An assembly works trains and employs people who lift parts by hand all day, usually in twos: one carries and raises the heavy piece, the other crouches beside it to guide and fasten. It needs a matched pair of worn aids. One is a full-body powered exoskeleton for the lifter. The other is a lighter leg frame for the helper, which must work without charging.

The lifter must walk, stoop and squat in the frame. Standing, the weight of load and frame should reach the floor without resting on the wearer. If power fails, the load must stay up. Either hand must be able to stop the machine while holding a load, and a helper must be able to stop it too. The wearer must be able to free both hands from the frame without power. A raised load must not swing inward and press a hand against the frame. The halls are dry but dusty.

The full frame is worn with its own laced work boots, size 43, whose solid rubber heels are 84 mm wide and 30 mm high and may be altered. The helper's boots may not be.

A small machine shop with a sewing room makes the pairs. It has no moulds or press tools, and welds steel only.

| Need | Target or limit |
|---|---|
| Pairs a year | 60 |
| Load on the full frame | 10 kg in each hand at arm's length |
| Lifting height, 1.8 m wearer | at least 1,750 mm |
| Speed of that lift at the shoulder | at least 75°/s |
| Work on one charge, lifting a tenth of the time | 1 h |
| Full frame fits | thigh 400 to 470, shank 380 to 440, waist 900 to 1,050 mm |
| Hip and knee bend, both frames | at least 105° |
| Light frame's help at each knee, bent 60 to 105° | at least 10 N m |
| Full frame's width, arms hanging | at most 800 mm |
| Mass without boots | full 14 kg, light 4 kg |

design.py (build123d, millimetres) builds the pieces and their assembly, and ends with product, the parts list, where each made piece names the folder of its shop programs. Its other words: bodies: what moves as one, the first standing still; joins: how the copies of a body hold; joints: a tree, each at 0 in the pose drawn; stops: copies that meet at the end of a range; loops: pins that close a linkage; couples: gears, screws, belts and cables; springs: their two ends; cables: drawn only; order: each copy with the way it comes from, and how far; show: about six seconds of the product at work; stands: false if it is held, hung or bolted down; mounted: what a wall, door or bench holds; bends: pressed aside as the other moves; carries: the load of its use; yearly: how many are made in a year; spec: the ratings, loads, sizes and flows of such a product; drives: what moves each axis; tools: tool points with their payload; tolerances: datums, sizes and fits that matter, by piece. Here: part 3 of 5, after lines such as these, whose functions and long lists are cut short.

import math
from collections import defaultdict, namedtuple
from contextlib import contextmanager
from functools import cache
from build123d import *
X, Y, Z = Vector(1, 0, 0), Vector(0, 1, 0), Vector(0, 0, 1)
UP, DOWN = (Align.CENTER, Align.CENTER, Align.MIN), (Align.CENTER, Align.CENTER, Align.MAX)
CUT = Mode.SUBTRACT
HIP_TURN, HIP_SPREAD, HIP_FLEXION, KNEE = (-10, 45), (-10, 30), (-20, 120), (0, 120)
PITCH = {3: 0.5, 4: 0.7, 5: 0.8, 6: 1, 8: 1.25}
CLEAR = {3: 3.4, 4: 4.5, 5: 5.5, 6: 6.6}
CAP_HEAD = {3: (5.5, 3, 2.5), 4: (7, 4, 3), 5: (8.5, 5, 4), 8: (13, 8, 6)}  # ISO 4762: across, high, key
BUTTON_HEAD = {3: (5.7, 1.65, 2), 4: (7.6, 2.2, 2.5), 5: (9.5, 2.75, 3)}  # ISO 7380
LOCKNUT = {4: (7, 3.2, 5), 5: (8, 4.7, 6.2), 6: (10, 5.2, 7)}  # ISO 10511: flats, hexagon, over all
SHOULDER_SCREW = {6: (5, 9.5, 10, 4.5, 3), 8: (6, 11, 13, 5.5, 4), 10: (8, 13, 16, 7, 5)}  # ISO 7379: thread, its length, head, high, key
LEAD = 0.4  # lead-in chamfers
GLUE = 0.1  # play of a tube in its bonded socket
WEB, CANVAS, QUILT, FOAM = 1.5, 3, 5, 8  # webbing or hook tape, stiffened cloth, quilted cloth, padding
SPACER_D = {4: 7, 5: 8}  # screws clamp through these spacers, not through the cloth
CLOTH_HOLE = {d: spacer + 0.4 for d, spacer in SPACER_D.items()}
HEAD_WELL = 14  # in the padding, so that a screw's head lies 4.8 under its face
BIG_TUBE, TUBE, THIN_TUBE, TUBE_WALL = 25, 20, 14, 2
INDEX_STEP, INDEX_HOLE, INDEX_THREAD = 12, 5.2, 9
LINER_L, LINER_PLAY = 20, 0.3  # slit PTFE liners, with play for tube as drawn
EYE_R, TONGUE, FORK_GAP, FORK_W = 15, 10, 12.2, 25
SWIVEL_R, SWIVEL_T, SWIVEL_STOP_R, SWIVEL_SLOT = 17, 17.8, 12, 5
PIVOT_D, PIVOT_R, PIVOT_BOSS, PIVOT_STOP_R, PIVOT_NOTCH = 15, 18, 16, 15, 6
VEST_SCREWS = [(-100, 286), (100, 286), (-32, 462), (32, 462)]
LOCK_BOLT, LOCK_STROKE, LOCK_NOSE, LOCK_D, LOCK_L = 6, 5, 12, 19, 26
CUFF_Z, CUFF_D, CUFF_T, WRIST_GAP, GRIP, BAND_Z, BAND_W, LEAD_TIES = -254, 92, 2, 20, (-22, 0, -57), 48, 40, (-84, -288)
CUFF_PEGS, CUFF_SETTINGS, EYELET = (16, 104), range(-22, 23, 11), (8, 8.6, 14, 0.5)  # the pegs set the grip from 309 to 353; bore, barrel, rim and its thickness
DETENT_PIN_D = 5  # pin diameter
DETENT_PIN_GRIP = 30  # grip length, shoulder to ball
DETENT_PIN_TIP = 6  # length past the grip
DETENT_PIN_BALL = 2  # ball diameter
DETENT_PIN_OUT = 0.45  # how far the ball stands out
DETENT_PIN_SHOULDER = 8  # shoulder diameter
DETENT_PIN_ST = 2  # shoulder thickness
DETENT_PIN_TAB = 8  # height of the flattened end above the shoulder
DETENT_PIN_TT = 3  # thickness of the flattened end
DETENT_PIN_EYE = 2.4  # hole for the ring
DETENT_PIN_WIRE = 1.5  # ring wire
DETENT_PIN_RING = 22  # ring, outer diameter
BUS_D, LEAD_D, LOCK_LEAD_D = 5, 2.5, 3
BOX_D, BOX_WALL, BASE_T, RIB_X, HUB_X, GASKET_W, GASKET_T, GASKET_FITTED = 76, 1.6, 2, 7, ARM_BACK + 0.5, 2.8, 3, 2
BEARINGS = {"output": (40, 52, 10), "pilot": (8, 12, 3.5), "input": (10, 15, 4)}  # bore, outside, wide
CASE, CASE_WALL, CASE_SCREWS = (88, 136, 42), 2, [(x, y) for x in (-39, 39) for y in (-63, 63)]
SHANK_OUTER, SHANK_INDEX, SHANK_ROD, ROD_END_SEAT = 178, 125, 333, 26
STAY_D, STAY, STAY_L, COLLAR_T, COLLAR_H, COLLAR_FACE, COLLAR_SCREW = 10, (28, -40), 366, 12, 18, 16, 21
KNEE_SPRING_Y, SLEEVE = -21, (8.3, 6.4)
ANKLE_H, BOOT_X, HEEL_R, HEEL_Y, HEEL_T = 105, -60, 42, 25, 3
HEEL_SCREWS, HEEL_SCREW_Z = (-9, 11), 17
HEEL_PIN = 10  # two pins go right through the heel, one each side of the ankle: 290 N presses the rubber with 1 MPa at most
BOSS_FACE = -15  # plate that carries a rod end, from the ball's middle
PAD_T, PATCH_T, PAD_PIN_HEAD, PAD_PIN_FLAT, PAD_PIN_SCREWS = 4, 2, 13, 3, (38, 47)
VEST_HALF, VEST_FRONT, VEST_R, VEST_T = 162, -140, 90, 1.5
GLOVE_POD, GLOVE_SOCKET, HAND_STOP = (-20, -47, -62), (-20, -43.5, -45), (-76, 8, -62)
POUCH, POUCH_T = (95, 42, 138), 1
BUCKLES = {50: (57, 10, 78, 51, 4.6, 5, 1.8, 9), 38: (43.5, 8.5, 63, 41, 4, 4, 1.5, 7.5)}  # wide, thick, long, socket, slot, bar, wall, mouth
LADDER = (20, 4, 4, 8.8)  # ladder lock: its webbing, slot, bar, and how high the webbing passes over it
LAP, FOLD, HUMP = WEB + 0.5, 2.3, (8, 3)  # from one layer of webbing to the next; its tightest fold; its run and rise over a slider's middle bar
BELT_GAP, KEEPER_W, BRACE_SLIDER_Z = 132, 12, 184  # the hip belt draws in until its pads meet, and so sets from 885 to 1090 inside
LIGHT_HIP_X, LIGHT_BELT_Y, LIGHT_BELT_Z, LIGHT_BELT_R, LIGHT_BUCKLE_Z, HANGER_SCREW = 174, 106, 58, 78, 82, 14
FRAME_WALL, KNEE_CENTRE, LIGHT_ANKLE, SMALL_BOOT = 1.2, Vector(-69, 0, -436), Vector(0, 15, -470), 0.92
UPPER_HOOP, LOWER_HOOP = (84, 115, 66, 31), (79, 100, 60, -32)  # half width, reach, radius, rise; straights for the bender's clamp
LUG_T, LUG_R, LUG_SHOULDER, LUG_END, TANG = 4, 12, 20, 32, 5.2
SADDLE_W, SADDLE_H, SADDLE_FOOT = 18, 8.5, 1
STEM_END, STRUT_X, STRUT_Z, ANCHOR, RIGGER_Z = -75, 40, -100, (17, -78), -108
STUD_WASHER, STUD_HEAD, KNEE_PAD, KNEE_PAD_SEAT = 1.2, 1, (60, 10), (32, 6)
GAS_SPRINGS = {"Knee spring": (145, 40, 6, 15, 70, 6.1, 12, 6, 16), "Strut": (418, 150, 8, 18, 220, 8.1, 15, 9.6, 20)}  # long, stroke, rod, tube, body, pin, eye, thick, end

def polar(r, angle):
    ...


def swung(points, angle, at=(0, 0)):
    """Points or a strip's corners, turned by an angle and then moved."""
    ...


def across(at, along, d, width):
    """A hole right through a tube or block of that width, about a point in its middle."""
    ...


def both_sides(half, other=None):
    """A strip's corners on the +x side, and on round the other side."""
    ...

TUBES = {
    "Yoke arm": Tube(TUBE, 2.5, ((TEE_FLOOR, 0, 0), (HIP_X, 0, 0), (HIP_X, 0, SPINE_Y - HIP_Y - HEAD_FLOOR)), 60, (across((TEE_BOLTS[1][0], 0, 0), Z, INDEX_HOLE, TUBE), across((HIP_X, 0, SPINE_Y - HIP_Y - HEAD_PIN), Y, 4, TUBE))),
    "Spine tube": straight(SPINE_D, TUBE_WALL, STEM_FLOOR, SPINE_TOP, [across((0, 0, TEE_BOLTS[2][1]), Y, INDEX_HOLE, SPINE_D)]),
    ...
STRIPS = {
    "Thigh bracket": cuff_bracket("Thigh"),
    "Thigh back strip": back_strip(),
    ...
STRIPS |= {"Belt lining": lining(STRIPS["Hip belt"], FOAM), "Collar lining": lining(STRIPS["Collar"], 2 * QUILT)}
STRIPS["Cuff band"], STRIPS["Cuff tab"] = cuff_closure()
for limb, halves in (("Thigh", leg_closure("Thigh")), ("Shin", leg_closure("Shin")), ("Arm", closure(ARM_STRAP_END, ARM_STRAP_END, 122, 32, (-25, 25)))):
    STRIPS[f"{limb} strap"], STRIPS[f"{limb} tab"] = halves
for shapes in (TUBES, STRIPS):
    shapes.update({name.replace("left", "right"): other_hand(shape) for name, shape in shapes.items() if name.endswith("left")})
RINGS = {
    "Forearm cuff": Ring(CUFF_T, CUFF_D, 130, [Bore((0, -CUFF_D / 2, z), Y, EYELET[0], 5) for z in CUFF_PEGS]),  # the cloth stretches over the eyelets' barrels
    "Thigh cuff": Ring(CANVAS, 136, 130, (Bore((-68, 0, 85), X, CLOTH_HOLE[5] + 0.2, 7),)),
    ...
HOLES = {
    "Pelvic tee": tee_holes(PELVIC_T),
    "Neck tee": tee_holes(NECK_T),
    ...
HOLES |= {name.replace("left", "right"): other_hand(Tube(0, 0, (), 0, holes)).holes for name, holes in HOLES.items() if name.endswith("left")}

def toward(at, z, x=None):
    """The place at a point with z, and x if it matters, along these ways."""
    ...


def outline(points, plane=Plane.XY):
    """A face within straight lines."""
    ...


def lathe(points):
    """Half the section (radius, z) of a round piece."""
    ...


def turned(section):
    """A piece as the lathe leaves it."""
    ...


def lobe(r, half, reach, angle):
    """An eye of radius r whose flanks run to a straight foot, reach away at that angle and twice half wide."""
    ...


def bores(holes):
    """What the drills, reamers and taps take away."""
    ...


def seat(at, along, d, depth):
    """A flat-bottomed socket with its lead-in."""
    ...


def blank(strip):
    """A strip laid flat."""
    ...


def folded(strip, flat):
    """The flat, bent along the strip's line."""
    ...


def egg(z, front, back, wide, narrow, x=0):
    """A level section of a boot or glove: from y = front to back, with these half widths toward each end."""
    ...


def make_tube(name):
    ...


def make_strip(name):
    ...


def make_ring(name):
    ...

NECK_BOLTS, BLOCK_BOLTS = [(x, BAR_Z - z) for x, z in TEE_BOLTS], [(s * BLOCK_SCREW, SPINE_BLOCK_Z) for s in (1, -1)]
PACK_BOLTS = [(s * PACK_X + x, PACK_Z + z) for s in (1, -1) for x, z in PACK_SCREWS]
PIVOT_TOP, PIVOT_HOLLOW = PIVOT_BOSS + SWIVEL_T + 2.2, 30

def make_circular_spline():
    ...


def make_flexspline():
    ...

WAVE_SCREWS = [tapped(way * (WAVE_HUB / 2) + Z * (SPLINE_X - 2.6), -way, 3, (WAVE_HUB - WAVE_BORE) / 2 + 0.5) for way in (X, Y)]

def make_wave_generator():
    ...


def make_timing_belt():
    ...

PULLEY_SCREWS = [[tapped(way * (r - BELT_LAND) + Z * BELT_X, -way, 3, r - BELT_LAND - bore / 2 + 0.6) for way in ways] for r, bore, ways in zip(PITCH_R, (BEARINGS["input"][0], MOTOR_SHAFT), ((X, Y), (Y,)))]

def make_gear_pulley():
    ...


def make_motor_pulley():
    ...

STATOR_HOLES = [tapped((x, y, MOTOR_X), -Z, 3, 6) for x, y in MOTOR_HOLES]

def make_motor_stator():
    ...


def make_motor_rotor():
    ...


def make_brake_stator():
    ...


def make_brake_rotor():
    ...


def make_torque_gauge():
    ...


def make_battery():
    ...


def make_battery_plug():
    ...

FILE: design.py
def index_collar(name, tube):
    with BuildPart() as part:  # holds the index screw and the pad's bracket
        with BuildSketch() as plan:
            add(lobe(tube / 2 + 3, 6, tube / 2 + INDEX_THREAD, 180))
            with Locations((COLLAR_FACE - 5, 0)):
                Rectangle(10, 2 * COLLAR_SCREW + 10)
            fillet([v for v in plan.vertices() if abs(v.X - COLLAR_FACE + 10) < 0.01 and abs(v.Y) < COLLAR_SCREW], 3.2)
        extrude(amount=COLLAR_H / 2, both=True)
        add(seat(Z * (COLLAR_H / 2), -Z, tube + GLUE, COLLAR_H), mode=CUT)
        add(bores(HOLES[name]), mode=CUT)
    return part.part


@cache
def make_thigh_collar():
    return index_collar("Thigh collar", BIG_TUBE)


@cache
def make_shin_collar():
    return index_collar("Shin collar", TUBE)


EYE_SLEEVE_SECTION = [(2.1, 0), (4.2, 0), (4.5, 0.3), (4.5, SLEEVE[0]), (3, SLEEVE[0]), (3, sum(SLEEVE)), (2.1, sum(SLEEVE))]


@cache
def make_eye_sleeve():
    with BuildPart() as part:  # stands the knee spring's eye off the leg
        revolve(lathe(EYE_SLEEVE_SECTION), Axis.Z)
    return part.part


PAD_PIN_SECTION = [(0, -7), (4.5, -7), (PAD_PIN_HEAD / 2, -5), (PAD_PIN_HEAD / 2, 5), (5, 7), (5, 51.5), (4.5, 52), (0, 52)]


@cache
def make_pad_pin():
    with BuildPart() as part:
        revolve(lathe(PAD_PIN_SECTION), Axis.Z)
        with Locations((PAD_PIN_FLAT + 5, 0, 32)):  # the bracket laps on this flat
            Box(10, 12, 25, align=UP, mode=CUT)
        add(bores(HOLES["Pad pin"]), mode=CUT)
    return part.part


@cache
def make_pad_plate():
    with BuildPart() as part:
        with BuildSketch():
            RectangleRounded(50, 48, 4)
            Circle(CLEAR[5] / 2, mode=CUT)
        extrude(amount=PATCH_T)
    return part.part


def heel_blank():
    strip = STRIPS["Heel bracket left"]
    with BuildSketch() as flat:
        add(blank(strip))
        with Locations((-strip.path[0][1], ANKLE_H)):  # the upright to the ankle
            add(lobe(11, 15, ANKLE_H - strip.path[0][4], -90))
            Circle(6.1, mode=CUT)
    return flat.sketch


def make_heel_bracket_left():
    return folded(STRIPS["Heel bracket left"], heel_blank())


def make_heel_bracket_right():
    with BuildPart() as part:
        mirror(make_heel_bracket_left(), Plane.XZ)
    return part.part


HEEL_PIN_SECTION = [(r, s * z) for s in (-1, 1) for r, z in ((0, HEEL_R), (HEEL_PIN / 2 - LEAD, HEEL_R), (HEEL_PIN / 2, HEEL_R - LEAD))[::-s]]


@cache
def make_heel_pin():
    with BuildPart() as part:
        revolve(lathe(HEEL_PIN_SECTION), Axis.Z)
        add(bores(HOLES["Heel pin"]), mode=CUT)
    return part.part


BALL_BOSS_SECTION = [(0, BOSS_FACE - HEEL_T), (5.7, BOSS_FACE - HEEL_T), (6, BOSS_FACE - HEEL_T + 0.3), (6, BOSS_FACE), (8, BOSS_FACE), (8, -12), (5.2, -9), (5.2, -6), (0, -6)]
BALL_SPACER_SECTION = [(4.1, 0), (5.2, 0), (5.2, 3), (4.1, 3)]


@cache
def make_ball_boss():
    with BuildPart() as part:  # its neck is no wider than the flat of an ISO 12240-4 ball
        revolve(lathe(BALL_BOSS_SECTION), Axis.Z)
        add(bores(HOLES["Ball boss"]), mode=CUT)
    return part.part


def make_ball_spacer():
    return turned(BALL_SPACER_SECTION)


# ---------------------------------------------------------------- light frame


@cache
def make_hip_hanger():
    with BuildPart() as part:
        with BuildSketch(Plane.YZ.offset(BOSS_FACE - HEEL_T)) as side:
            add(lobe(12, 26, LIGHT_BELT_Z + 14, 90))
            fillet(side.vertices().group_by(Axis.Y)[-1], 7)
            Circle(6.1, mode=CUT)
            with Locations((-HANGER_SCREW, LIGHT_BELT_Z), (HANGER_SCREW, LIGHT_BELT_Z)):
                Circle(CLEAR[4] / 2, mode=CUT)
            with Locations((0, 36)):
                Circle(10, mode=CUT)
        extrude(amount=HEEL_T)
    return part.part


STEM_BORE = 6.8  # the tap drill goes right through
HIP_STEM_SECTION = [(STEM_BORE / 2, STEM_END - 12), (5.2, STEM_END - 12), (5.7, STEM_END - 11.5), (5.7, STEM_END), (7, STEM_END), (7, STEM_END + 4), (5.75, STEM_END + 8), (5.75, -ROD_END_SEAT), (STEM_BORE / 2, -ROD_END_SEAT)]


@cache
def make_hip_stem():
    with BuildPart() as part:  # the rod end screws in or out to suit the thigh
        revolve(lathe(HIP_STEM_SECTION), Axis.Z)
        add(bores([hole._replace(blind=False) for hole in HOLES["Hip stem"]]), mode=CUT)
    return part.part


STRUT_BOSS_SECTION = [(0, -8), (3.5, -8), (4, -7.5), (4, THIN_TUBE / 2), (6, THIN_TUBE / 2), (6, STRUT_X - 5.4), (5.6, STRUT_X - 5), (0, STRUT_X - 5)]


@cache
def make_strut_boss():
    with BuildPart() as part:  # welded through the thigh bow
        revolve(lathe(STRUT_BOSS_SECTION), Axis.Z)
        add(bores(HOLES["Strut boss"]), mode=CUT)
    return part.part


def lug_outline(hoop, under=TANG):
    """A knee lug, with a tang that goes into the hoop's end."""
    with BuildSketch() as sketch:
        add(lobe(LUG_R, THIN_TUBE / 2, LUG_SHOULDER, 180 - hoop[3]))
        add(outline(swung(((0, -TANG), (LUG_END, -TANG), (LUG_END, under), (0, under)), 180 - hoop[3])))
    return sketch.sketch


@cache
def make_upper_lug():
    half, tube, lower = SADDLE_W / 2, THIN_TUBE / 2 + 0.1, 180 - LOWER_HOOP[3]
    with BuildPart() as part:
        with BuildSketch(Plane.YZ):
            add(lug_outline(UPPER_HOOP, tube - LUG_T))
            Rectangle(12, LUG_SHOULDER, align=(Align.CENTER, Align.MIN))  # the brace stands here
            gusset = swung(((LUG_SHOULDER, 0), (LUG_SHOULDER, tube), (LUG_END, tube)), 180 - UPPER_HOOP[3])  # the front ear is welded along the upper hoop
            add(outline([(0, 0), *gusset, *swung(((LUG_END, -half - 5), (LUG_END, -half), (0, -half)), lower + KNEE[0])]))
            add(outline([*swung(((0, -half), (LUG_SHOULDER - 3, half), (LUG_END, half), (LUG_END, half + 7)), lower + KNEE[1]), (6, LUG_SHOULDER)]))  # the back ear
        extrude(amount=LUG_T / 2, both=True)
        add(bores(HOLES["Upper lug"]), mode=CUT)
    return part.part


@cache
def make_lower_lug():
    with BuildPart() as part:
        with BuildSketch(Plane.YZ):
            add(lug_outline(LOWER_HOOP))
        extrude(amount=LUG_T / 2, both=True)
        add(bores(HOLES["Lower lug"]), mode=CUT)
    return part.part


@cache
def make_stop_saddle():
    with BuildPart() as part:  # about the hoop's tube
        with BuildSketch() as section:
            with Locations((SADDLE_FOOT, 0)):
                Rectangle(SADDLE_H - SADDLE_FOOT, SADDLE_W, align=(Align.MIN, Align.CENTER))
            chamfer(section.vertices().group_by(Axis.X)[-1], 1)
            Circle((THIN_TUBE + GLUE) / 2, mode=CUT)
        extrude(amount=LUG_END - LUG_SHOULDER)
    return part.part


@cache
def make_anchor_lug():
    foot = RIGGER_Z + THIN_TUBE / 2
    with BuildPart() as part:
        with BuildSketch(Plane.YZ) as side:
            add(outline([(-8, foot), (ANCHOR[0] + 8, foot), (ANCHOR[0] + 8, ANCHOR[1] + 8), (ANCHOR[0] - 5, ANCHOR[1] + 8)]))
            fillet(side.vertices().group_by(Axis.Y)[-1], 7.5)
            with Locations(ANCHOR):
                Circle(3.1, mode=CUT)
        extrude(amount=LUG_T / 2, both=True)
    return part.part


@cache
def make_sleeve_cap():
    with BuildPart() as part:  # spreads the sleeve's upper end, on the gas spring's tube
        revolve(lathe([(9.1, 16), (11, 16), (18, 32), (18, 34), (17, 34), (17, 46), (15, 46), (15, 34), (9.1, 28)]), Axis.Z)
    return part.part


# ---------------------------------------------------------------- flat and shaped cloth


def back_layer(thick, half, corner, *holes):
    with BuildPart() as part:
        with BuildSketch() as sketch:
            add(outline(both_sides(half)))
            fillet(sketch.vertices(), corner)
            for spots, d in holes:
                with Locations(*spots):
                    Circle(d / 2, mode=CUT)
        extrude(amount=thick)
    return part.part


def make_back_pad():
    return back_layer(VEST_T, ((70, 100), (128, 250), (128, 482)), 25, (VEST_SCREWS, CLOTH_HOLE[4]), (PACK_BOLTS + BLOCK_BOLTS, 10))


def make_back_cushion():
    return back_layer(FOAM, ((66, 156), (70, 272), (120, 272), (120, 376), (38, 376), (54, 482)), 10, (VEST_SCREWS, HEAD_WELL))


def make_knee_pad():
    return make_sleeve(0, *KNEE_PAD)


def make_knee_pad_seat():
    return make_sleeve(HEAD_WELL, *KNEE_PAD_SEAT)  # round the pivot's head

PATCHES = {"Panel row": (125, 25, WEB, 1), "Panel tab": (25, 100, WEB, 1), "Pouch gusset": (POUCH[1] - 3 - 1.5 * POUCH_T, POUCH[2] - 2 - POUCH_T, POUCH_T, 9 - POUCH_T / 2), "Arm pad": (90, 18, 3, 4),
           "Belt loop": (25, 62, WEB, 1), "Harness tail": (25, 110, WEB, 2), "Calf pad": (36, 70, FOAM, 8), "Buzzer membrane": (22, 36, 0.2, 3)}


@cache
def make_patch(name):
    wide, high, thick, corner = PATCHES[name]
    with BuildPart() as part:
        with BuildSketch():
            RectangleRounded(wide, high, corner)
        extrude(amount=thick)
    return part.part


def make_back_anchor():
    with BuildPart() as part:
        with BuildSketch() as sketch:
            add(outline(both_sides(((30, -18), (30, 70), (92, 135), (92, 290)))))
            fillet(sketch.vertices(), 12)
        extrude(amount=VEST_T)
    return part.part


FINGERS, KNUCKLES = (-31.5, -10.5, 10.5, 31.5), 125


@cache
def make_palm_strap():
    with BuildPart() as part:
        with BuildSketch(Plane.YZ) as sketch:
            add(outline(both_sides(((12, 5), (12, 70), (40, KNUCKLES - 6), (40, KNUCKLES + 14)))))
            fillet(sketch.vertices(), 4)
        extrude(amount=WEB)
    return part.part


# ---------------------------------------------------------------- bought pieces

SOLE_TOP, ARCH, TOE_CAP = 30, 14, -158
BOOT_ROWS = [(SOLE_TOP - 2, -210, 62, 50, 39), (44, -211, 64, 50, 40), (60, -202, 64, 48, 40), (74, -174, 63, 45, 39), (88, -130, 61, 41, 38), (104, -98, 58, 39, 37), (124, -74, 55, 38, 37), (150, -60, 54, 39, 38), (182, -55, 55, 42, 41), (216, -56, 57, 43, 42), (250, -58, 59, 43, 42)]
LACES = [(80, -154), (89, -128), (101, -103), (118, -80), (139, -65), (162, -57), (186, -55), (210, -56), (234, -57)]


@cache
def boot():
    with BuildPart() as part:
        with BuildSketch():  # sole and heel
            with BuildLine():
                FilletPolyline((HEEL_R, -22), (HEEL_R, HEEL_Y + HEEL_R), (-HEEL_R, HEEL_Y + HEEL_R), (-HEEL_R, -22), radius=HEEL_R - 2)
                Spline(*both_sides(((HEEL_R, -22), (47, -70), (54, -130), (43, -188), (16, -214))))
            make_face()
        extrude(amount=SOLE_TOP, dir=Z)
        extrude(outline([(-20, 0), (-20, ARCH), (-58, ARCH), (-90, 0)], Plane.YZ), 60, both=True, mode=CUT)
        with Locations(*[(0, y, 0) for y in range(-200, -100, 18)]):  # tread
            Box(120, 6, 8, mode=CUT)
        loft([egg(*row) for row in BOOT_ROWS])
        with BuildPart():  # the toe cap, which ends in a seam
            loft([egg(z, front - 1.5, back + 1, wide + 1, narrow + 1) for z, front, back, wide, narrow in BOOT_ROWS])
            split(bisect_by=Plane.XZ.offset(-TOE_CAP))
        with Locations(*[(0, y + 5, z) for z, y in LACES]):
            Box(34, 13, 4)
        loft([egg(z + 1, front + 14, back - 4, wide - 4, narrow - 4) for z, front, back, wide, narrow in BOOT_ROWS[5:]], mode=CUT)
    return part.part


@cache
def make_work_boot():
    with BuildPart() as part:
        add(boot())
        add(bores([across((0, y, HEEL_SCREW_Z), X, HEEL_PIN + GLUE, 2 * HEEL_R) for y in HEEL_SCREWS]), mode=CUT)
    return part.part


@cache
def make_light_boot():
    with BuildPart() as part:
        add(boot())
        scale(by=SMALL_BOOT, about=(0, 0, 0))
    return part.part


GLOVE_ROWS = [(-8, -27, 27, 33, 33, -8), (-24, -32, 32, 40, 39, -15), (-46, -40, 40, 48, 46, -22), (-70, -42, 42, 50, 47, -26), (-88, -36, 36, 45, 42, -27), (-98, -24, 24, 34, 32, -27)]


@cache
def make_glove_left():
    sewn = CUFF_T - CUFF_D / 2 + 0.4
    with BuildPart() as part:  # closed to a fist, about the wrist
        loft([egg(*row) for row in GLOVE_ROWS])
        with BuildSketch(Plane(GLOVE_POD, X, Y)):  # the pocket on the back of the hand, where the lead ends
            RectangleRounded(44, 34, 6)
        extrude(amount=20)
        with BuildSketch(Plane(HAND_STOP, Y, X)):  # the stop's patch, under the thumb
            Circle(11)
        extrude(amount=12)
        loft([egg(z + 2, front + 3, back - 3, wide - 3, narrow - 3, x) for z, front, back, wide, narrow, x in GLOVE_ROWS[:-1]], mode=CUT)
        with Locations(*[(x - 27, 0, -92) for x in (-25.5, -8.5, 8.5, 25.5)]):  # finger openings
            Cylinder(6.5, 20, mode=CUT)
        extrude(outline([(sewn, WRIST_GAP + 25), (sewn + 2, WRIST_GAP + 25), (sewn + 2, -4), (-36.5, -14), (-39.5, -16), (sewn, -4)], Plane.XZ), 6, both=True)  # the wrist tab, sewn into the cuff
        with Locations(GLOVE_SOCKET):
            Cylinder(2.5, 6, align=DOWN, mode=CUT)
    return part.part


def make_glove_right():
    with BuildPart() as part:
        mirror(make_glove_left(), Plane.XZ)
    return part.part


def hexagon(flats, z=0):
    with BuildSketch(Plane.XY.offset(z)) as sketch:
        RegularPolygon(flats / 2, 6, major_radius=False)
    return sketch.sketch


@cache
def make_sleeve(bore, d, length):
    with BuildPart() as part:
        with BuildSketch():
            Circle(d / 2)
            if bore:
                Circle(bore / 2, mode=CUT)
        extrude(amount=length)
    return part.part


@cache
def make_pin(d, length, bore=0):
    with BuildPart() as part:
        revolve(lathe([(bore / 2, 0), (d / 2 - 0.3, 0), (d / 2, 0.5), (d / 2, length - 0.5), (d / 2 - 0.3, length), (bore / 2, length)]), Axis.Z)
    return part.part


def shank(d, length):
    return [(0, -length), (0.38 * d, -length), (d / 2, 0.12 * d - length)]


@cache
def make_cap_screw(d, length):
    head, high, key = CAP_HEAD[d]
    with BuildPart() as part:
        revolve(lathe([*shank(d, length), (d / 2, 0), (head / 2, 0), (head / 2, 0.9 * high), (0.45 * head, high), (0, high)]), Axis.Z)
        extrude(hexagon(key, high), -0.55 * high, mode=CUT)
    return part.part


@cache
def make_button_screw(d, length):
    head, high, key = BUTTON_HEAD[d]
    with BuildPart() as part:
        revolve(lathe([*shank(d, length), (d / 2, 0), (head / 2, 0), (head / 2, 0.15 * high), (0.42 * head, 0.55 * high), (0.28 * head, high), (0, high)]), Axis.Z)
        extrude(hexagon(key, high), -0.6 * high, mode=CUT)
    return part.part


@cache
def make_set_screw(d, length):
    with BuildPart() as part:
        revolve(lathe([*shank(d, length), (d / 2, 0), (0, 0)]), Axis.Z)
        extrude(hexagon(d / 2), -d / 2, mode=CUT)
    return part.part


@cache
def make_shoulder_screw(d, length):
    thread, reach, head, high, key = SHOULDER_SCREW[d]
    with BuildPart() as part:
        revolve(lathe([*shank(thread, reach), (thread / 2, 0), (d / 2 - 0.01, 0), (d / 2 - 0.01, length), (head / 2, length), (head / 2, length + high - 0.5), (head / 2 - 0.5, length + high), (0, length + high)]), Axis.Z)
        extrude(hexagon(key, length + high), -0.6 * high, mode=CUT)
    return part.part


@cache
def make_nut(d, flats, high, total=0):
    with BuildPart() as part:
        extrude(hexagon(flats), high)
        if total:
            Cylinder(0.47 * flats, total, align=UP)
        Cylinder(d / 2, 30, mode=CUT)
    return part.part


@cache
def make_eyelet():
    bore, barrel, rim, thick = EYELET
    back = thick + CUFF_T
    return turned([(bore / 2, 0), (rim / 2, 0), (rim / 2, thick), (barrel / 2, thick), (barrel / 2, back), (rim / 2, back), (barrel / 2, back + 1), (bore / 2, back + 1)])  # in one with its washer


def make_detent_pin_pin():
    up, down = (Align.CENTER, Align.CENTER, Align.MIN), (Align.CENTER, Align.CENTER, Align.MAX)
    with BuildPart() as pin:
        Cylinder(DETENT_PIN_D / 2, DETENT_PIN_ST + DETENT_PIN_TAB, align=up)
        fillet(pin.edges().sort_by(Axis.Z)[-1], 0.8)
        with Locations((DETENT_PIN_TT / 2 + DETENT_PIN_D, 0, DETENT_PIN_ST), (-DETENT_PIN_TT / 2 - DETENT_PIN_D, 0, DETENT_PIN_ST)):  # flats at the end
            Box(2 * DETENT_PIN_D, 2 * DETENT_PIN_D, DETENT_PIN_TAB, align=up, mode=Mode.SUBTRACT)
        with Locations(Location((0, 0, DETENT_PIN_ST + DETENT_PIN_TAB - DETENT_PIN_EYE / 2 - 1.5), (0, 90, 0))):
            Cylinder(DETENT_PIN_EYE / 2, 2 * DETENT_PIN_D, mode=Mode.SUBTRACT)
        Cylinder(DETENT_PIN_SHOULDER / 2, DETENT_PIN_ST, align=up)
        chamfer(pin.edges().filter_by(GeomType.CIRCLE).group_by(SortBy.RADIUS)[-1], 0.3)
        Cylinder(DETENT_PIN_D / 2, DETENT_PIN_GRIP + DETENT_PIN_TIP, align=down)
        chamfer(pin.edges().sort_by(Axis.Z)[0], 0.15 * DETENT_PIN_D)
        with Locations((DETENT_PIN_D / 2 + DETENT_PIN_OUT - DETENT_PIN_BALL / 2, 0, -DETENT_PIN_GRIP - DETENT_PIN_BALL / 2)):
            Sphere(DETENT_PIN_BALL / 2)
    return pin.part


def make_detent_pin_ring():
    with BuildPart() as ring:
        middle = DETENT_PIN_ST + DETENT_PIN_TAB - DETENT_PIN_EYE / 2 - 1.5 + (DETENT_PIN_RING - DETENT_PIN_WIRE) / 2
        with Locations(Location((0, 0, middle), (90, 0, 0))):
            Torus((DETENT_PIN_RING - DETENT_PIN_WIRE) / 2, DETENT_PIN_WIRE / 2)
    return ring.part


@cache
def make_glove_plug():
    return turned([(0, -6), (2.5, -6), (2.5, 0), (3, 0), (3, 6), (1.8, 9), (0, 9)])


@cache
def make_cuff_stud(length):
    with BuildPart() as part:
        revolve(lathe([*shank(5, length), (2.5, 0), (9.5, 0), (9.5, STUD_HEAD), (0, STUD_HEAD)]), Axis.Z)
        extrude(hexagon(2.5, STUD_HEAD), -2.5, mode=CUT)
    return part.part


@cache
def make_dome_nut(d, flats):
    with BuildPart() as part:
        Cylinder(0.475 * flats, 2 * d, align=UP)
        fillet(part.edges().group_by(Axis.Z)[-1], 0.44 * flats)
        extrude(hexagon(flats), 0.8 * d)
        Cylinder(d / 2, 1.4 * d, align=UP, mode=CUT)
    return part.part


@cache
def make_bush(bore, d, length, flange, thick=1):
    with BuildPart() as part:  # the flange stands on z = 0
        revolve(lathe([(bore / 2 + 0.02, thick - length), (d / 2 - 0.2, thick - length), (d / 2, thick - length + 0.5), (d / 2, 0), (flange / 2, 0), (flange / 2, thick), (bore / 2 + 0.02, thick)]), Axis.Z)
    return part.part


ROD_END_D = 8  # bore in the ball (H7)
ROD_END_TH = 8  # thread
ROD_END_PITCH = 1.25  # thread pitch
ROD_END_B = 12  # ball width
ROD_END_C = 9  # eye width
ROD_END_HEAD = 24  # eye diameter
ROD_END_BALL = 15.88  # ball diameter
ROD_END_H = 42  # ball's centre to the end of the stud
ROD_END_TL = 25  # thread length


def make_rod_end_body():
    with BuildPart() as body:
        with Locations(Location((0, 0, 0), (90, 0, 0))):
            Cylinder(ROD_END_HEAD / 2, ROD_END_C)
        fillet(body.edges().filter_by(GeomType.CIRCLE), ROD_END_C * 0.15)
        with BuildSketch(Plane.XZ):  # half of the neck and stud, turned about z
            with BuildLine():
                Polyline((0, -ROD_END_BALL / 4 - ROD_END_HEAD / 4), (ROD_END_TH * 0.58, -ROD_END_BALL / 4 - ROD_END_HEAD / 4), (ROD_END_TH * 0.56, -ROD_END_HEAD / 2 - ROD_END_PITCH), (ROD_END_TH / 2, ROD_END_TL - ROD_END_H), (ROD_END_TH / 2, ROD_END_PITCH - ROD_END_H), (ROD_END_TH / 2 - ROD_END_PITCH * 0.7, -ROD_END_H), (0, -ROD_END_H), close=True)
            make_face()
        revolve(axis=Axis.Z)
        with Locations(Location((0, ROD_END_C / 2, 0), (90, 0, 0)), Location((0, -ROD_END_C / 2, 0), (90, 0, 0))):
            Cylinder(ROD_END_BALL * 0.35 + ROD_END_HEAD * 0.15, ROD_END_C * 0.1, mode=Mode.SUBTRACT)  # the race lies a little below the eye's faces
        Sphere(ROD_END_BALL / 2 + 0.03, mode=Mode.SUBTRACT)
    return body.part


def make_rod_end_ball():
    with BuildPart() as ball:
        Sphere(ROD_END_BALL / 2)
        Box(ROD_END_BALL, ROD_END_B, ROD_END_BALL, mode=Mode.INTERSECT)
        with Locations(Location((0, 0, 0), (90, 0, 0))):
            Cylinder(ROD_END_D / 2, ROD_END_B, mode=Mode.SUBTRACT)
    return ball.part


def spring_eye(name, angle):
    pin, eye, thick, end = GAS_SPRINGS[name][5:]
    with BuildPart() as part:
        with BuildSketch(Plane.YZ):
            add(lobe(eye / 2, 0.3 * eye, end, angle))
            Circle(pin / 2, mode=CUT)
        extrude(amount=thick / 2, both=True)
    return part.part


@cache
def make_gas_tube(name):
    _, _, rod, tube, long, _, _, _, end = GAS_SPRINGS[name]
    with BuildPart() as part:  # from its eye along +z
        with Locations((0, 0, end)):
            Cylinder(tube / 2, long, align=UP)
        fillet(part.edges().filter_by(GeomType.CIRCLE), 1)
        with Locations((0, 0, end + 4)):
            Cylinder(rod / 2 + 0.05, long, align=UP, mode=CUT)
        add(spring_eye(name, 90))
    return part.part


@cache
def make_gas_rod(name):
    length, stroke, rod, *_, end = GAS_SPRINGS[name]
    with BuildPart() as part:  # from its eye along -z
        with Locations((0, 0, -end)):
            Cylinder(rod / 2, length - stroke - 2 * end - 8, align=DOWN)
        add(spring_eye(name, -90))
    return part.part


@cache
def make_gaiter():
    folds = [(14.5 if k % 2 else 11.5, -32 - 7 * k) for k in range(21)]
    with BuildPart() as part:
        revolve(lathe([(4, -20), (6, -20), (6, -26), *folds, *((r - 1, z) for r, z in reversed(folds)), (4, -27)]), Axis.Z)
    return part.part


@cache
def make_buckle_socket(width):
    wide, thick, _, long, slot, bar, wall, mouth = BUCKLES[width]
    deep = long - 1.6 * bar - slot
    with BuildPart() as part:
        with BuildSketch():
            with Locations((-long / 2, 0)):
                RectangleRounded(long, wide, 0.1 * wide)
            with Locations(*[(-mouth - 0.45 * (deep - mouth), s * 0.62 * wide) for s in (1, -1)]):  # bays for the fingers
                Ellipse(0.42 * (deep - mouth), 0.27 * wide, mode=CUT)
        extrude(amount=thick)
        extrude(outline([(0, 0), (0, thick), (-0.7 * deep, thick), (-long, 0.72 * thick), (-long, 0.28 * thick), (-0.7 * deep, 0)], Plane.XZ), wide, both=True, mode=Mode.INTERSECT)
        with Locations((-deep / 2, 0, thick / 2)):
            Box(deep, 0.84 * wide, thick - 2 * wall, mode=CUT)
        with Locations((-mouth - 0.43 * (deep - mouth), 0, thick / 2)):
            Box(0.86 * (deep - mouth), wide + 1, thick - 2 * wall, mode=CUT)
        with Locations((bar + slot / 2 - long, 0)):
            Box(slot, width + 1, 3 * thick, mode=CUT)
    return part.part


@cache
def make_buckle_plug(width):
    wide, thick, total, long, slot, bar, wall, mouth = BUCKLES[width]
    tip, base, arm, prong = long - 1.6 * bar - slot - 1, total - long, 0.42 * wide - 0.2, 0.09 * wide
    with BuildPart() as part:
        extrude(outline([(0.1, 0), (0.1, thick), (0.2 * base, thick), (base, 0.7 * thick), (base, 0.3 * thick), (0.2 * base, 0)], Plane.XZ), wide / 2, both=True)
        with BuildSketch(Plane.XY.offset(wall + 0.2)):
            for s in (1, -1):  # prongs, each with a shoulder behind the socket's mouth
                add(outline([(x, s * y) for x, y in ((1, arm - prong), (1, arm), (-mouth - 0.2, arm), (-mouth - 0.2, wide / 2), (-(mouth + tip) / 2, 0.47 * wide), (-tip, 0.24 * wide), (-tip, 0.17 * wide), (-(mouth + tip) / 2, arm - prong))]))
            with Locations((1 - 0.42 * tip, 0)):
                Rectangle(0.84 * tip, 0.12 * wide)
        extrude(amount=thick - 2 * wall - 0.4)
        with Locations(*[(base - bar - slot / 2 - k * (bar + slot), 0) for k in (0, 1)]):
            Box(slot, width + 1, 3 * thick, mode=CUT)
    return part.part


@cache
def make_strap_slider():
    (run, rise), bar, inside = HUMP, 1.3, 26
    with BuildPart() as part:
        with BuildSketch(Plane.YZ), Locations((0, 3)):
            SlotOverall(2 * run + 9, 6.4)
        extrude(amount=inside / 2 + 3, both=True)
        Box(inside, 40, 20, mode=CUT)
        with BuildSketch(Plane.YZ), Locations((0, rise - 0.3 - bar), *[(s * (run + 1), WEB + LAP + bar) for s in (1, -1)]):
            Circle(bar)
        extrude(amount=inside / 2, both=True)
    return part.part


@cache
def make_ladder_lock():
    width, slot, bar, top = LADDER
    with BuildPart() as part:
        with BuildSketch(Plane.XY.offset(WEB + LAP + 0.1)):
            with Locations(((slot + bar) / 2, 0)):
                RectangleRounded(3 * (slot + bar), width + 7, 3)
            Rectangle(2 * slot, width + 1, mode=CUT)
            with Locations((1.5 * slot + bar, 0)):
                Rectangle(slot, width + 1, mode=CUT)
        extrude(amount=top - 1.5 * WEB - LAP - 0.2)
    return part.part


def make_belt_keeper():
    with BuildPart() as part:  # holds the free tail down
        with BuildSketch(Plane.YZ), Locations((0, (WEB + LAP) / 2)):
            RectangleRounded(56, WEB + LAP + 4, 2)
            Rectangle(51, WEB + LAP, mode=CUT)
        extrude(amount=KEEPER_W / 2, both=True)
    return part.part


@cache
def make_d_ring():
    with BuildPart() as part:
        with BuildSketch():
            add(lobe(16, 16, 9, 180))
            add(lobe(12.5, 12.5, 5.5, 180), mode=CUT)
        extrude(amount=3.5)
    return part.part


@cache
def make_tube_plug():
    r = THIN_TUBE / 2 - FRAME_WALL + 0.3  # the ribs are so much too large for the bore
    ribs = [(r - dr, z + dz) for z in (-6, -4, -2) for dr, dz in ((0.8, 0), (0, 0.5), (0, 1.2), (0.8, 1.2))]
    return turned([(0, 0), (3.5, 0), (3.5, -6), *ribs, (r - 0.8, 0), (THIN_TUBE / 2, 0), (THIN_TUBE / 2, 1), (r, 2), (0, 2)])


@cache
def make_gland():
    with BuildPart() as part:
        revolve(lathe([(0, -6), (4, -6), (4, 0), (5, 0), (5, 9), (3.6, 11), (0, 11)]), Axis.Z)
        extrude(hexagon(11), 3)
        extrude(hexagon(11, 4.5), 3.5)
        Cylinder(2.55, 30, mode=CUT)
    return part.part


@cache
def make_vent_plug():
    with BuildPart() as part:
        Cylinder(4, 6, align=DOWN)
        extrude(hexagon(11), 3)
    return part.part


@cache
def make_grommet(bore):
    with BuildPart() as part:
        revolve(lathe([(bore / 2, -1.8), (6, -1.8), (6, 0), (4, 0), (4, BOX_WALL), (6, BOX_WALL), (6, BOX_WALL + 1.8), (bore / 2, BOX_WALL + 1.8)]), Axis.Z)
    return part.part


def tie_drop(tube, lead):
    return (tube + lead) / 2 + 0.2


@cache
def make_cable_tie(tube, lead):
    half, reach = lead / 2 + 0.3, tube / 2 + lead + 0.4
    with BuildPart() as part:  # round a tube and the cable that lies along it at +x
        with BuildSketch():
            add(lobe(tube / 2 + 1, half + 0.8, reach + 1, 0))
            with Locations((-tube / 2 - 2, 0) if lead == BUS_D else (reach + 2, 0)):
                Rectangle(4, 5 if lead == BUS_D else 4)
            add(lobe(tube / 2, half, reach, 0), mode=CUT)
        extrude(amount=1.8, both=True)
    return part.part


@cache
def make_cable_clip(d):
    with BuildPart() as part:  # the cable runs along y, 10 from the screw
        with BuildSketch(Plane.XZ):
            with Locations((2.5, 1)):
                Rectangle(15, 2)
            with Locations((10, d / 2 + 1.4)):
                Circle(d / 2 + 1.3)
                Circle(d / 2 + 0.1, mode=CUT)
        extrude(amount=4.5, both=True)
        Cylinder(2.15, 6, mode=CUT)
    return part.part


LOCK_COLLAR = (4, 14, 22)  # the plunger's radius and its ends, as drawn out


@cache
def make_lock_body():
    (collar, low, high), bore = LOCK_COLLAR, LOCK_BOLT / 2 + 0.03
    inside = (0, high), (collar + 0.1, high), (collar + 0.1, low - LOCK_STROKE), (bore, low - LOCK_STROKE), (bore, -SWIVEL_T)
    return turned([*inside, (LOCK_NOSE / 2, -SWIVEL_T), (LOCK_NOSE / 2, 0), (LOCK_D / 2, 0), (LOCK_D / 2, LOCK_L), (0, LOCK_L)])  # coil, spring and switch


@cache
def make_lock_bolt():
    (collar, low, high), r, tip = LOCK_COLLAR, LOCK_BOLT / 2, -SWIVEL_T - 0.6
    return turned([(0, tip), (r - LEAD, tip), (r, tip + LEAD), (r, low), (collar, low), (collar, high), (0, high)])


def make_stop_button():
    with BuildPart() as part:
        revolve(lathe([(0, -28), (7.5, -28), (7.5, -9.5), (8, -9.5), (8, 0), (10, 0), (10, 5), (6.5, 5), (6.5, 13), (15, 13), (15, 27), (0, 27)]), Axis.Z)
        fillet(part.edges().group_by(Axis.Z)[-1], 7)
        with Locations((0, -4, -28), (0, 4, -28)):
            Box(2.8, 0.5, 6, align=DOWN)
    return part.part


@cache
def make_hand_stop():
    return turned([(0, 0), (10, 0), (10, 1), (8, 1), (8, 7), (6.5, 7), (6.5, 5), (6, 5), (5, 6.5), (0, 6.5)])  # a rim keeps the load off its button


def make_main_switch():
    with BuildPart() as part:
        Box(21, 15, 2, align=UP)
        extrude(outline([(-7, 2), (7, 2), (7, 6), (0, 3.5), (-7, 3)], Plane.XZ), 5, both=True)
        Box(19, 12.8, 12, align=DOWN)
        extrude(outline([(-10.1, -CASE_WALL), (10.1, -CASE_WALL), (9.4, -7), (-9.4, -7)], Plane.XZ), 2.5, both=True)
        with Locations((-4, 0, -12), (4, 0, -12)):
            Box(0.8, 4.8, 7, align=DOWN)
    return part.part


# ---------------------------------------------------------------- the pieces

PIECES, SHAPES = {}, {}
ANODISED, POWDER, BRIGHT, CLOTH, GREY_CLOTH, WEBBING, NYLON = "#1d1d20 anodised", "#242427 paint", "stainless steel 304", "#1e1d21 fabric", "#332e35 fabric", "#2b292c fabric", "#38383b plastic"
AL, AL_HARD, STEEL = "aluminium 6061-T6", "aluminium 7075-T6", "structural steel S355"


def thread_list(holes):
    return [{"male": False, "d": h.d, "pitch": h.pitch, "from": list(Vector(h.at)), "to": list(Vector(h.at) + h.along * h.depth)} for h in holes if h.kind == "tap"]


def screw_thread(d, pitch, start, end, male=True):
    return [{"male": male, "d": d, "pitch": pitch, "from": [0, 0, start], "to": [0, 0, end]}]


def made(names, material, finish, **more):
    for name in names.split(", "):
        folder = name.lower().replace(" ", "_")
        family = next((make for table, make in ((TUBES, make_tube), (STRIPS, make_strip), (RINGS, make_ring), (PATCHES, make_patch)) if name in table), None)
        SHAPES[name] = (globals()[f"make_{folder}"],) if f"make_{folder}" in globals() else (family, name)
        threads = thread_list(TUBES[name].holes if name in TUBES else HOLES.get(name, ())) + more.get("threads", [])
        PIECES[name] = {"folder": folder, "material": material, "finish": finish, **more, **({"threads": threads} if threads else {})}


def bought(name, sold_as, *shape, **more):
    PIECES[name], SHAPES[name] = {"bought": sold_as, **more}, shape
    return name


# Every machine screw and dome nut that has no locknut goes in with medium thread locker.
def cap_screw(d, length, finish="blackened steel"):
    return bought(f"Cap screw M{d}x{length}", f"ISO4762 M{d}x{length}", make_cap_screw, d, length, finish=finish)


def button_screw(d, length):
    return bought(f"Button screw M{d}x{length}", f"ISO7380 M{d}x{length}", make_button_screw, d, length, finish="blackened steel" if length < 30 else "zinc steel")


def shoulder_screw(d, length):
    thread, reach = SHOULDER_SCREW[d][:2]
    return bought(f"Shoulder screw {d}x{length}", f"shoulder screw {d} x {length}, M{thread}, ISO 7379, 12.9", make_shoulder_screw, d, length, material="alloy steel 12.9", finish="blackened steel", threads=screw_thread(thread, PITCH[thread], 0, -reach))


def locknut(d):
    return bought(f"Locknut M{d}", f"ISO10511 M{d}", make_nut, d, *LOCKNUT[d], finish="blackened steel")


def dowel(d, length):
    return bought(f"Dowel {d}x{length}", f"hardened dowel pin {d} m6 x {length}, steel, ISO 8734", make_pin, d, length, material="hardened steel, 60 HRC", finish="ground steel")


def spring_pin(d, length):
    return bought(f"Spring pin {d}x{length}", f"spring pin ISO 8752 {d} x {length}", make_pin, d, length, 0.6 * d, material="spring steel", finish="blackened steel")


def cloth_spacer(d, length):
    return bought(f"Spacer {d}x{length}", f"aluminium spacer {d + 0.3} x {SPACER_D[d]} x {length}", make_sleeve, d + 0.3, SPACER_D[d], length, material="aluminium", finish=AL)


def bush(bore, d, length, flange, thick=1):
    return bought(f"Bush {bore}x{d}", f"flanged plain bush {bore} x {d} x {length}, flange {flange}, plastic", make_bush, bore, d, length, flange, thick, material="filled pa6 with solid lubricant", finish="dark grey plastic")


def liner(name, bore, d):
    return bought(name, f"slit PTFE bearing liner, etched for bonding, {bore:g} x {d:g} x {LINER_L}", make_sleeve, bore, d, LINER_L, material="bronze-filled PTFE tape, etched", finish="dark grey plastic")


made("Pelvic tee, Spine block, Yoke arm, Hip head, Gear housing, Motor plate, Thigh back strip", AL, ANODISED)
made("Hip fork, Leg fork, Knee tongue, Thigh slider, Thigh tube, Shank tube, Shank rod, Thigh stay, Stay arm, Stay collar, Thigh collar, Shin collar", AL, ANODISED)
made("Spine slider, Neck tee, Outrigger, Swing head, Shoulder link left, Shoulder link right, Shoulder bracket left, Shoulder bracket right, Output shaft, Upper arm link, Forearm hub, Forearm rod, Hip cross, Lumbar plate, Back plate", AL_HARD, ANODISED)
made("Spine tube, Elbow link, Drive base, Heel pin", AL_HARD, ANODISED)
made("Thigh bracket, Shin bracket", AL_HARD, "#4a4a4d anodised")
made("Pad pin", AL_HARD, AL)
made("Pivot pin", "alloy steel 42CrMo4", "blackened steel", threads=screw_thread(8, PITCH[8], PIVOT_TOP + 2, PIVOT_TOP + 10.5))
made("Input shaft, Eye sleeve, Ball spacer", "stainless steel 303", BRIGHT)
made("Cup washer", "stainless steel 304", BRIGHT)
made("Sensor tube", "brass C260", "brass")
made("Spring seat, Spine key", "acetal (POM)", "white plastic")
made("Box gasket", "foam", "black rubber")
made("Drive cover, Controller case, Controller lid, Battery cradle", "PA12", NYLON)
made("Sleeve cap, Latch fork, Latch eye", "PA12", "#1e1d21 plastic")
made("Driver board, Main board", "FR4", "green plastic")
made("Pad plate", "PP", "#3b3038 plastic")
made("Heel bracket left, Heel bracket right, Ball boss, Hip hanger, Hip stem, Strut boss, Upper lug, Lower lug, Anchor lug, Stop saddle", STEEL, POWDER)
made("Thigh bow left, Thigh bow right, Upper hoop, Lower hoop, Knee brace, Shin stem, Stud arm left, Stud arm right, Strut rigger left, Strut rigger right", STEEL, POWDER)
made("Back pad, Hip belt, Collar, Shoulder strap left, Shoulder strap right, Epaulette, Thigh pad, Shin pad, Arm pad, Thigh cuff, Shin cuff, Strut sleeve, Wrist wrap, Back anchor, Harness strap left, Harness strap right", "fabric", CLOTH)
made("Back cushion, Belt lining, Collar lining, Light belt pad, Thigh cuff lining, Shin cuff lining, Knee pad, Knee pad seat, Calf pad, Stay guard, Stay guard top", "foam", CLOTH)
made("Chest panel, Panel row, Panel tab, Shoulder cap, Cap gore, Cap crown, Pouch, Pouch gusset, Forearm cuff", "fabric", GREY_CLOTH)
made("Belt tail, Belt strap, Sternum strap, Ankle strap, Chest strap, Waist strap, Front brace, Arm strap, Cuff band, Thigh strap, Shin strap, Light belt, Chest tail, Thigh cuff strap, Shin cuff strap, Boot strap, Boot riser, Palm strap, Finger loop, Cord tab, Belt loop, Harness tail", "fabric", WEBBING)
made("Thigh tab, Shin tab, Arm tab, Cuff tab, Wrist tab, Thigh cuff tab, Shin cuff tab", "fabric", WEBBING)  # hook tape: sewn at one end, it grips the loop face of what it laps

MOTOR = "brushless outrunner motor 45 x 25, 24 V, 370 KV, 9 A, 22 A peak, Hall sensors, winding thermistor, rear shaft 5"
bought("Motor stator", MOTOR, make_motor_stator, material="aluminium 7075", finish="black anodised", grams=68, threads=thread_list(STATOR_HOLES))
bought("Motor rotor", MOTOR, make_motor_rotor, material="aluminium and steel", finish="grey anodised", grams=54)
BRAKE = "slim spring-applied brake 0.2 N m, 24 V, 2.5 W, bore 5, 35 x 12"
bought("Brake stator", BRAKE, make_brake_stator, material="steel", finish="blackened steel", grams=54)
bought("Brake rotor", BRAKE, make_brake_rotor, material="steel", finish="grey steel", grams=6)
LOCK = "solenoid locking bolt 6 mm, stroke 5, spring-applied, 24 V 2 W, with position switch, nose M12 x 1, 2 kN across"
bought("Lock body", LOCK, make_lock_body, material="steel", finish="blackened steel", grams=50, threads=screw_thread(LOCK_NOSE, 1, 0, -SWIVEL_T))
bought("Lock bolt", LOCK, make_lock_bolt, material="hardened steel, 58 HRC", finish="ground steel", grams=10)
bought("Torque gauge", "foil strain gauge, half bridge, 1000 ohm, 5 x 6", make_torque_gauge, material="polyimide foil", finish="orange plastic", grams=0.1)
REDUCER = "strain wave reducer, high-torque cup set 20, 160 to 1, 64 N m average, 120 N m peak"
bought("Circular spline", REDUCER, make_circular_spline, material="cast iron", finish="grey steel", grams=130)
bought("Flexspline", REDUCER, make_flexspline, material="alloy steel", finish="bright steel", grams=56)
bought("Wave generator", REDUCER, make_wave_generator, material="bearing steel", finish="bright steel", grams=84, threads=thread_list(WAVE_SCREWS))
bought("Timing belt", "timing belt round-tooth 3 mm, 6 wide, endless, 216 long, 72 teeth", make_timing_belt, material="rubber", finish="black rubber", grams=3.2, flexible=True)
bought("Gear pulley", "timing pulley HTD 3M, 45 teeth, 6 mm belt, bore 10, no hub, two set screws", make_gear_pulley, material="aluminium 6061", finish="aluminium", grams=21, threads=thread_list(PULLEY_SCREWS[0]))
bought("Motor pulley", "timing pulley HTD 3M, 15 teeth, 6 mm belt, bore 5, flanged", make_motor_pulley, material="aluminium 6061", finish="aluminium", grams=2.5, threads=thread_list(PULLEY_SCREWS[1]))
for size, sold_as, grams in (("output", "sealed double-row angular contact ball bearing 3808, 40 x 52 x 10, 8.5 kN static", 43), ("pilot", "ball bearing MR128, 8 x 12 x 3.5", 1.2), ("input", "sealed ball bearing 6700, 10 x 15 x 4", 2)):
    bore, d, wide = BEARINGS[size]
    bought(f"Inner ring {size}", sold_as, make_sleeve, bore, (bore + d) / 2 - 0.05, wide, material="bearing steel", finish="ground steel", grams=0.45 * grams)
    bought(f"Outer ring {size}", sold_as, make_sleeve, (bore + d) / 2 + 0.05, d, wide, material="bearing steel", finish="ground steel", grams=0.55 * grams)
bought("Pivot bush", "flanged composite bush 15 x 17 x 9, flange 23", make_bush, PIVOT_D, PIVOT_D + 2, 9, 23, material="mild steel strip with sintered bronze and PTFE lining", finish="tin-plated steel", grams=4.8)
bought("Angle magnet", "MAGNET 4x3", make_sleeve, 0, 4, 3)  # magnetised across
bought("Set screw M3x3", "ISO4026 M3x3", make_set_screw, 3, 3)
bought("Set screw M4x6", "ISO4026 M4x6", make_set_screw, 4, 6)
bought("Insert M3", "INSERT M3x4", make_sleeve, 3, 4, -4)
bought("Cable gland", "cable gland M8 x 1, for 3 to 5 mm, IP68", make_gland, material="pa6", finish="black plastic", threads=screw_thread(8, 1, 0, -6))
bought("Gland nut", "gland lock nut M8 x 1", make_nut, 8, 11, 3, material="pa6", finish="black plastic", threads=screw_thread(8, 1, 0, 3, False))
bought("Vent plug", "membrane vent plug M8 x 1", make_vent_plug, material="pa6", finish="black plastic", threads=screw_thread(8, 1, 0, -6))
bought("Cable grommet", "rubber grommet 8 x 5 x 1.6", make_grommet, 5.1, material="rubber EPDM", finish="black rubber")
bought("Lead grommet", "rubber grommet 8 x 2.5 x 1.6", make_grommet, 2.6, material="rubber EPDM", finish="black rubber")
bought("Tube plug", "ribbed rubber end plug for 14 mm tube", make_tube_plug, material="rubber EPDM", finish="black rubber")
bought("Cable tie", "cable tie 3.6 x 140, black", make_cable_tie, TUBE, BUS_D, material="pa6", finish="black plastic")
bought("Lead tie", "cable tie 3.6 x 100, black", make_cable_tie, THIN_TUBE, LEAD_D, material="pa6", finish="black plastic")
bought("Cable clip", "nylon P-clip for 5 mm", make_cable_clip, BUS_D, material="pa6", finish="black plastic")
bought("Lead clip", "nylon P-clip for 3 mm", make_cable_clip, LOCK_LEAD_D, material="pa6", finish="black plastic")
bought("Washer M5", "ISO7089 M5", make_sleeve, 5.3, 10, 1, finish="zinc steel")
bought("Washer M6", "ISO7089 M6", make_sleeve, 6.4, 12, 1.6, finish="blackened steel")
bought("Large washer M8", "large washer ISO 7093 M8", make_sleeve, 8.4, 24, 2, material="steel", finish="blackened steel")
bought("Large washer M4", "large washer ISO 7093 M4", make_sleeve, 4.3, 12, 1, material="steel", finish="zinc steel")
bought("Large washer M5", "large washer ISO 7093 M5", make_sleeve, 5.3, 15, STUD_WASHER, material="steel", finish="zinc steel")
bought("Thrust washer", "plastic thrust washer 6 x 12 x 0.8", make_sleeve, 6.2, 12, 0.8, material="pa6", finish="dark grey plastic")
bought("Eyelet", "flat-rim eyelet 8 mm with washer, for 2 mm of cloth, brass", make_eyelet, material="brass C260", finish="blackened steel")
DETENT_PIN = "detent pin 5 x 30 with ring, stainless, 12 kN double shear"
bought("Release pin", DETENT_PIN, make_detent_pin_pin, material="stainless steel 304", finish="stainless steel", grams=7)
bought("Release ring", DETENT_PIN, make_detent_pin_ring, material="stainless steel 304", finish="stainless steel", grams=0.89)
bought("Glove plug", "keyed breakaway plug, 4 poles, 24 V 1 A, parts at 15 N", make_glove_plug, material="pa6", finish="black plastic", grams=1)
bought("Dome nut M8", "DIN1587 M8", make_dome_nut, 8, 13, finish="blackened steel")
bought("Dome nut M5", "DIN1587 M5", make_dome_nut, 5, 8, finish="chrome")
bought("Jam nut", "ISO4035 M8", make_nut, 8, 13, 4)
ROD_END = "rod end M8, male, right-hand, bore 8, 10 kN"
bought("Rod end", ROD_END, make_rod_end_body, material="zinc steel", finish="zinc steel", grams=21.7, threads=screw_thread(8, PITCH[8], -42, -17))
bought("Rod end ball", ROD_END, make_rod_end_ball, material="bearing steel", finish="chrome", grams=10.3)
for name, sold_as, tube, rod in (("Knee spring", "gas spring 6/15 with flat eyes, 145 long, stroke 40, 300 N", 45, 23), ("Strut", "gas spring 8/18 with flat eyes, 418 long, stroke 150, 160 N", 150, 90)):
    bought(f"{name} tube", sold_as, make_gas_tube, name, material="mild steel S235", finish="black paint", grams=tube)
    bought(f"{name} rod", sold_as, make_gas_rod, name, material="steel C35", finish="blackened steel", grams=rod)
bought("Ankle buffer", "rubber sleeve 15.5 x 25 x 11.5, NBR, 70 Shore A", make_sleeve, 15.5, 25, 11.5, material="rubber NBR", finish="black rubber")
bought("Gaiter", "rod bellows 8 to 29 x 150", make_gaiter, material="rubber CR", finish="black rubber", grams=16)
for width, socket, plug in ((50, 12.2, 10.8), (38, 6.4, 5.6)):
    bought(f"Buckle socket {width}", f"side-release buckle {width} mm, acetal, black", make_buckle_socket, width, material="pom", finish="black plastic", grams=socket)
    bought(f"Buckle plug {width}", f"side-release buckle {width} mm, acetal, black", make_buckle_plug, width, material="pom", finish="black plastic", grams=plug)
bought("Strap slider", "three-bar strap slider 25 mm, acetal", make_strap_slider, material="pom", finish="dark grey plastic")
bought("Ladder lock", "ladder lock buckle 20 mm, acetal", make_ladder_lock, material="pom", finish="dark grey plastic")
bought("Belt keeper", "sew-on strap keeper 50 mm, acetal", make_belt_keeper, material="pom", finish="black plastic")
bought("D ring", "D-ring 25 mm, acetal", make_d_ring, material="pom", finish="black plastic")
bought("Battery", "lithium-ion battery pack 22.2 V 3 Ah, 20 A, with protection board, thermistor and XT30 socket", make_battery, material="ABS", finish="black plastic", grams=330)
bought("Battery plug", "XT30 plug, 15 A, 30 A peak", make_battery_plug, material="pa6", finish="yellow plastic", grams=1.2)
bought("Stop button", "emergency stop switch 16 mm, one piece, latching, 1 NC, 24 V 3 A", make_stop_button, material="pa6", finish="red plastic", grams=16, threads=screw_thread(16, 1, -9.5, -0.5))
bought("Hand stop", "sew-on latching stop switch 16 mm, 1 NC, 24 V 1 A", make_hand_stop, material="pa6", finish="red plastic", grams=4)
bought("Stop button nut", "panel nut M16 x 1", make_nut, 16, 19, 3, material="pa6", finish="grey plastic", threads=screw_thread(16, 1, 0, 3, False))
bought("Main switch", "snap-in rocker switch 19 x 13, 24 V 6 A", make_main_switch, material="pa6", finish="black plastic", grams=4)
bought("Buzzer membrane", "polyester foil 0.2 thick, cut to 22 x 36", make_patch, "Buzzer membrane", material="polyester foil", finish="black plastic", grams=0.2)
for side, make in (("left", make_glove_left), ("right", make_glove_right)):
    bought(f"Glove {side}", f"fingerless work glove with grip force sensor, {side}", make, material="fabric", finish=GREY_CLOTH, grams=35)
bought("Work boot", "laced boot, size 43", make_work_boot, material="leather", finish="#1a1a1b plastic", grams=750)
bought("Light boot", "laced boot, size 39", make_light_boot, material="leather", finish="#1a1a1b plastic", grams=600, prop=True)


# ---------------------------------------------------------------- places, joins and order

PLACES, BODIES = defaultdict(list), defaultdict(list, belts=[])
JOINS, JOINTS, STOPS, LOOPS, COUPLES, DRIVES, TOOLS, CABLES, WORN = ([] for _ in range(9))
STEPS = [[]]
SIDES = ("left", "right")
# Most pieces are symmetric about their own XZ plane; these are turned over for the right side.
TURNED_OVER = dict.fromkeys(("Thigh bracket", "Shin bracket", "Thigh back strip", "Pouch", "Epaulette", "Belt strap", "Sternum strap", "Boot riser", "Cord tab", "Cuff band", "Cuff tab"), Rot(180, 0, 0))
TURNED_OVER |= dict.fromkeys(("Thigh pad", "Shin pad", "Thigh strap", "Shin strap", "Arm strap", "Thigh tab", "Shin tab", "Arm tab", "Hip cross", "Knee tongue", "Upper lug", "Lower lug", "Anchor lug", "Work boot", "Light boot", "Forearm cuff"), Rot(0, 0, 180))


def listed(vector):
    return [round(v, 10) for v in vector]

class Frame:
    """A place on a body. It is given as for the wearer's left, and mirrored for the right."""

    def __init__(self, root, body, side="left", local=Location()):
        self.root, self.body, self.side, self.local = root, body, side, local
        self.hand = 1 if side == "left" else -1

    def __mul__(self, step):
        return Frame(self.root, self.body, self.side, self.local * step)

    def on(self, body=None, side=None):
        return Frame(self.root, body or self.body, side or self.side, self.local)

    def point(self, at=(0, 0, 0)):
        x, y, z = (self.local * Pos(Vector(at))).position
        return (self.root * Pos(self.hand * x, y, z)).position

    def way(self, along):
        return (self.point(along) - self.point()).normalized()

    def place(self):
        return Plane(self.point(), self.way(X), self.way(Z)).location

    def via(self, at, along=None):
        """A cable's point."""
        return [self.body, listed(self.point(at))] + ([] if along is None else [listed(self.way(along))])


def motion(frame, way, travel):
    if isinstance(way, list):
        return {"path": [listed(frame.way(move) * move.length) for move in way]}
    return {} if way is None else {"in_place": way} if isinstance(way, str) else {"from": listed(frame.way(way)), "travel": travel}


def put(piece, frame, way=None, travel=30, together=False, **joins):
    """Places a copy, which comes from that way and is joined to the copies named."""
    PLACES[piece].append(frame.place() * TURNED_OVER[piece] if frame.hand < 0 and piece in TURNED_OVER else frame.place())
    copy = f"{piece}-{len(PLACES[piece])}"
    BODIES[frame.body].append(copy)
    if together:
        STEPS[-1][-1]["put"].append(copy)
    else:
        STEPS[-1].append({"put": [copy], **motion(frame, way, travel)})
    for how, others in joins.items():
        JOINS.extend([copy, other, how] for other in ([others] if isinstance(others, str) else others))
    return copy


def insert(piece, frame, at, out, travel=30, **joins):
    """A round piece with its z along the way that it comes from."""
    return put(piece, frame * toward(at, out), Z, travel, **joins)


def cross_pin(frame, at, along, length, into, d=4):
    return insert(spring_pin(d, length), frame, Vector(at) - along * (length / 2), along, length + 5, press=into)


@contextmanager
def group(name, frame, way=None, travel=40):
    """What is built aside, and then comes from that way."""
    STEPS.append([])
    yield
    steps = STEPS.pop()
    STEPS[0].append({"group": name, "steps": steps})
    STEPS[-1].append({"put": ["@" + name], **motion(frame, way, travel)})


def joint(name, kind, on, moves, axis, ends=None, posed=0, **more):
    axis = moves.way(axis) * (1 if kind == "slide" else moves.hand)
    JOINTS.append({"name": name, "type": kind, "on": on.body, "moves": moves.body, "at": listed(moves.point()), "axis": listed(axis), **({"range": [round(e - posed, 2) for e in ends]} if ends else {}), **more})


def free_hinge(name, on, moves, axis, ends, posed, stop, meets, holds_by="load", **more):
    """A joint that the wearer's limb moves and holds, with the two pieces that meet at its ends."""
    joint(name, "hinge", on, moves, axis, ends, posed, holds_by=holds_by, **more)
    STOPS.extend({"joint": name, "at": end, "between": [stop, meets]} for end in JOINTS[-1]["range"])


def cable(d, *through, finish="black rubber"):
    CABLES.append({"d": d, "finish": finish, "through": list(through)})


def knee_angle(knee, ankle, height):
    """The bend of the knee that sets the sole on the floor."""
    return min((k / 20 for k in range(800)), key=lambda k: abs(ankle_height(knee, ankle, k) - height - 0.05) + 9 * (ankle_height(knee, ankle, k + 1) < ankle_height(knee, ankle, k)))


@cache
def upright(frame):
    return frame.point().Z, frame.way(Y).Z, frame.way(Z).Z


def ankle_height(knee, ankle, angle):
    (base, back, up), (c, s) = upright(knee), polar(1, angle)
    return base + back * (ankle.Y * c - ankle.Z * s) + up * (ankle.Y * s + ankle.Z * c)


def level(frame, body):
    """The frame at the same point that stands square on the floor."""
    there = frame.root.inverse() * toward(frame.point(), Z, frame.way(X))
    back = lambda v: Vector(frame.hand * v.X, v.Y, v.Z)
    return Frame(frame.root, body, frame.side, toward(back(there.position), back(there.z_axis.direction), back(there.x_axis.direction)))


def fit_buckle(width, frame, at, plug_side):
    """A side-release buckle that lies on its webbing. The socket is sewn on, and the plug slides to set the length."""
    _, _, total, socket = BUCKLES[width][:4]
    place = frame * toward(at, -Y, plug_side) * Pos(socket - total / 2, 0, WEB)
    put(f"Buckle plug {width}", place, Z)
    return put(f"Buckle socket {width}", place, together=True)


def fit_cloth_screw(frame, at, out, cloth, plate):
    """A screw with a large washer and a spacer, that holds cloth on a plate's face."""
    at = Vector(at)
    insert(cloth_spacer(4, cloth), frame, at, out)
    insert("Large washer M4", frame, at + out * cloth, out)
    insert(button_screw(4, 12), frame, at + out * (cloth + 1), out)
    insert(locknut(4), frame, at - out * plate, -out)


def fit_bushes(frame, along, eye, piece=bush(8, 10, 5.5, 15), thick=TONGUE):
    for s in (1, -1):
        insert(piece, frame, along * (s * thick / 2), along * s, 12, press=eye)


def fit_swivel_bushes(frame, along, eye, piece="Pivot bush"):
    fit_bushes(frame * Pos(along * (SWIVEL_T / 2)), along, eye, piece, SWIVEL_T)


def fit_pivot_nut(pin):
    insert("Large washer M8", pin, Z * PIVOT_TOP, Z)
    insert("Dome nut M8", pin, Z * (PIVOT_TOP + 2), Z)


def fit_clevis_pin(frame, along, width=FORK_W):
    insert(shoulder_screw(8, width), frame, along * (-width / 2), along, width + 20)
    insert("Washer M6", frame, along * (-width / 2), -along, 12)
    insert(locknut(6), frame, along * (-width / 2 - 1.6), -along, 12)
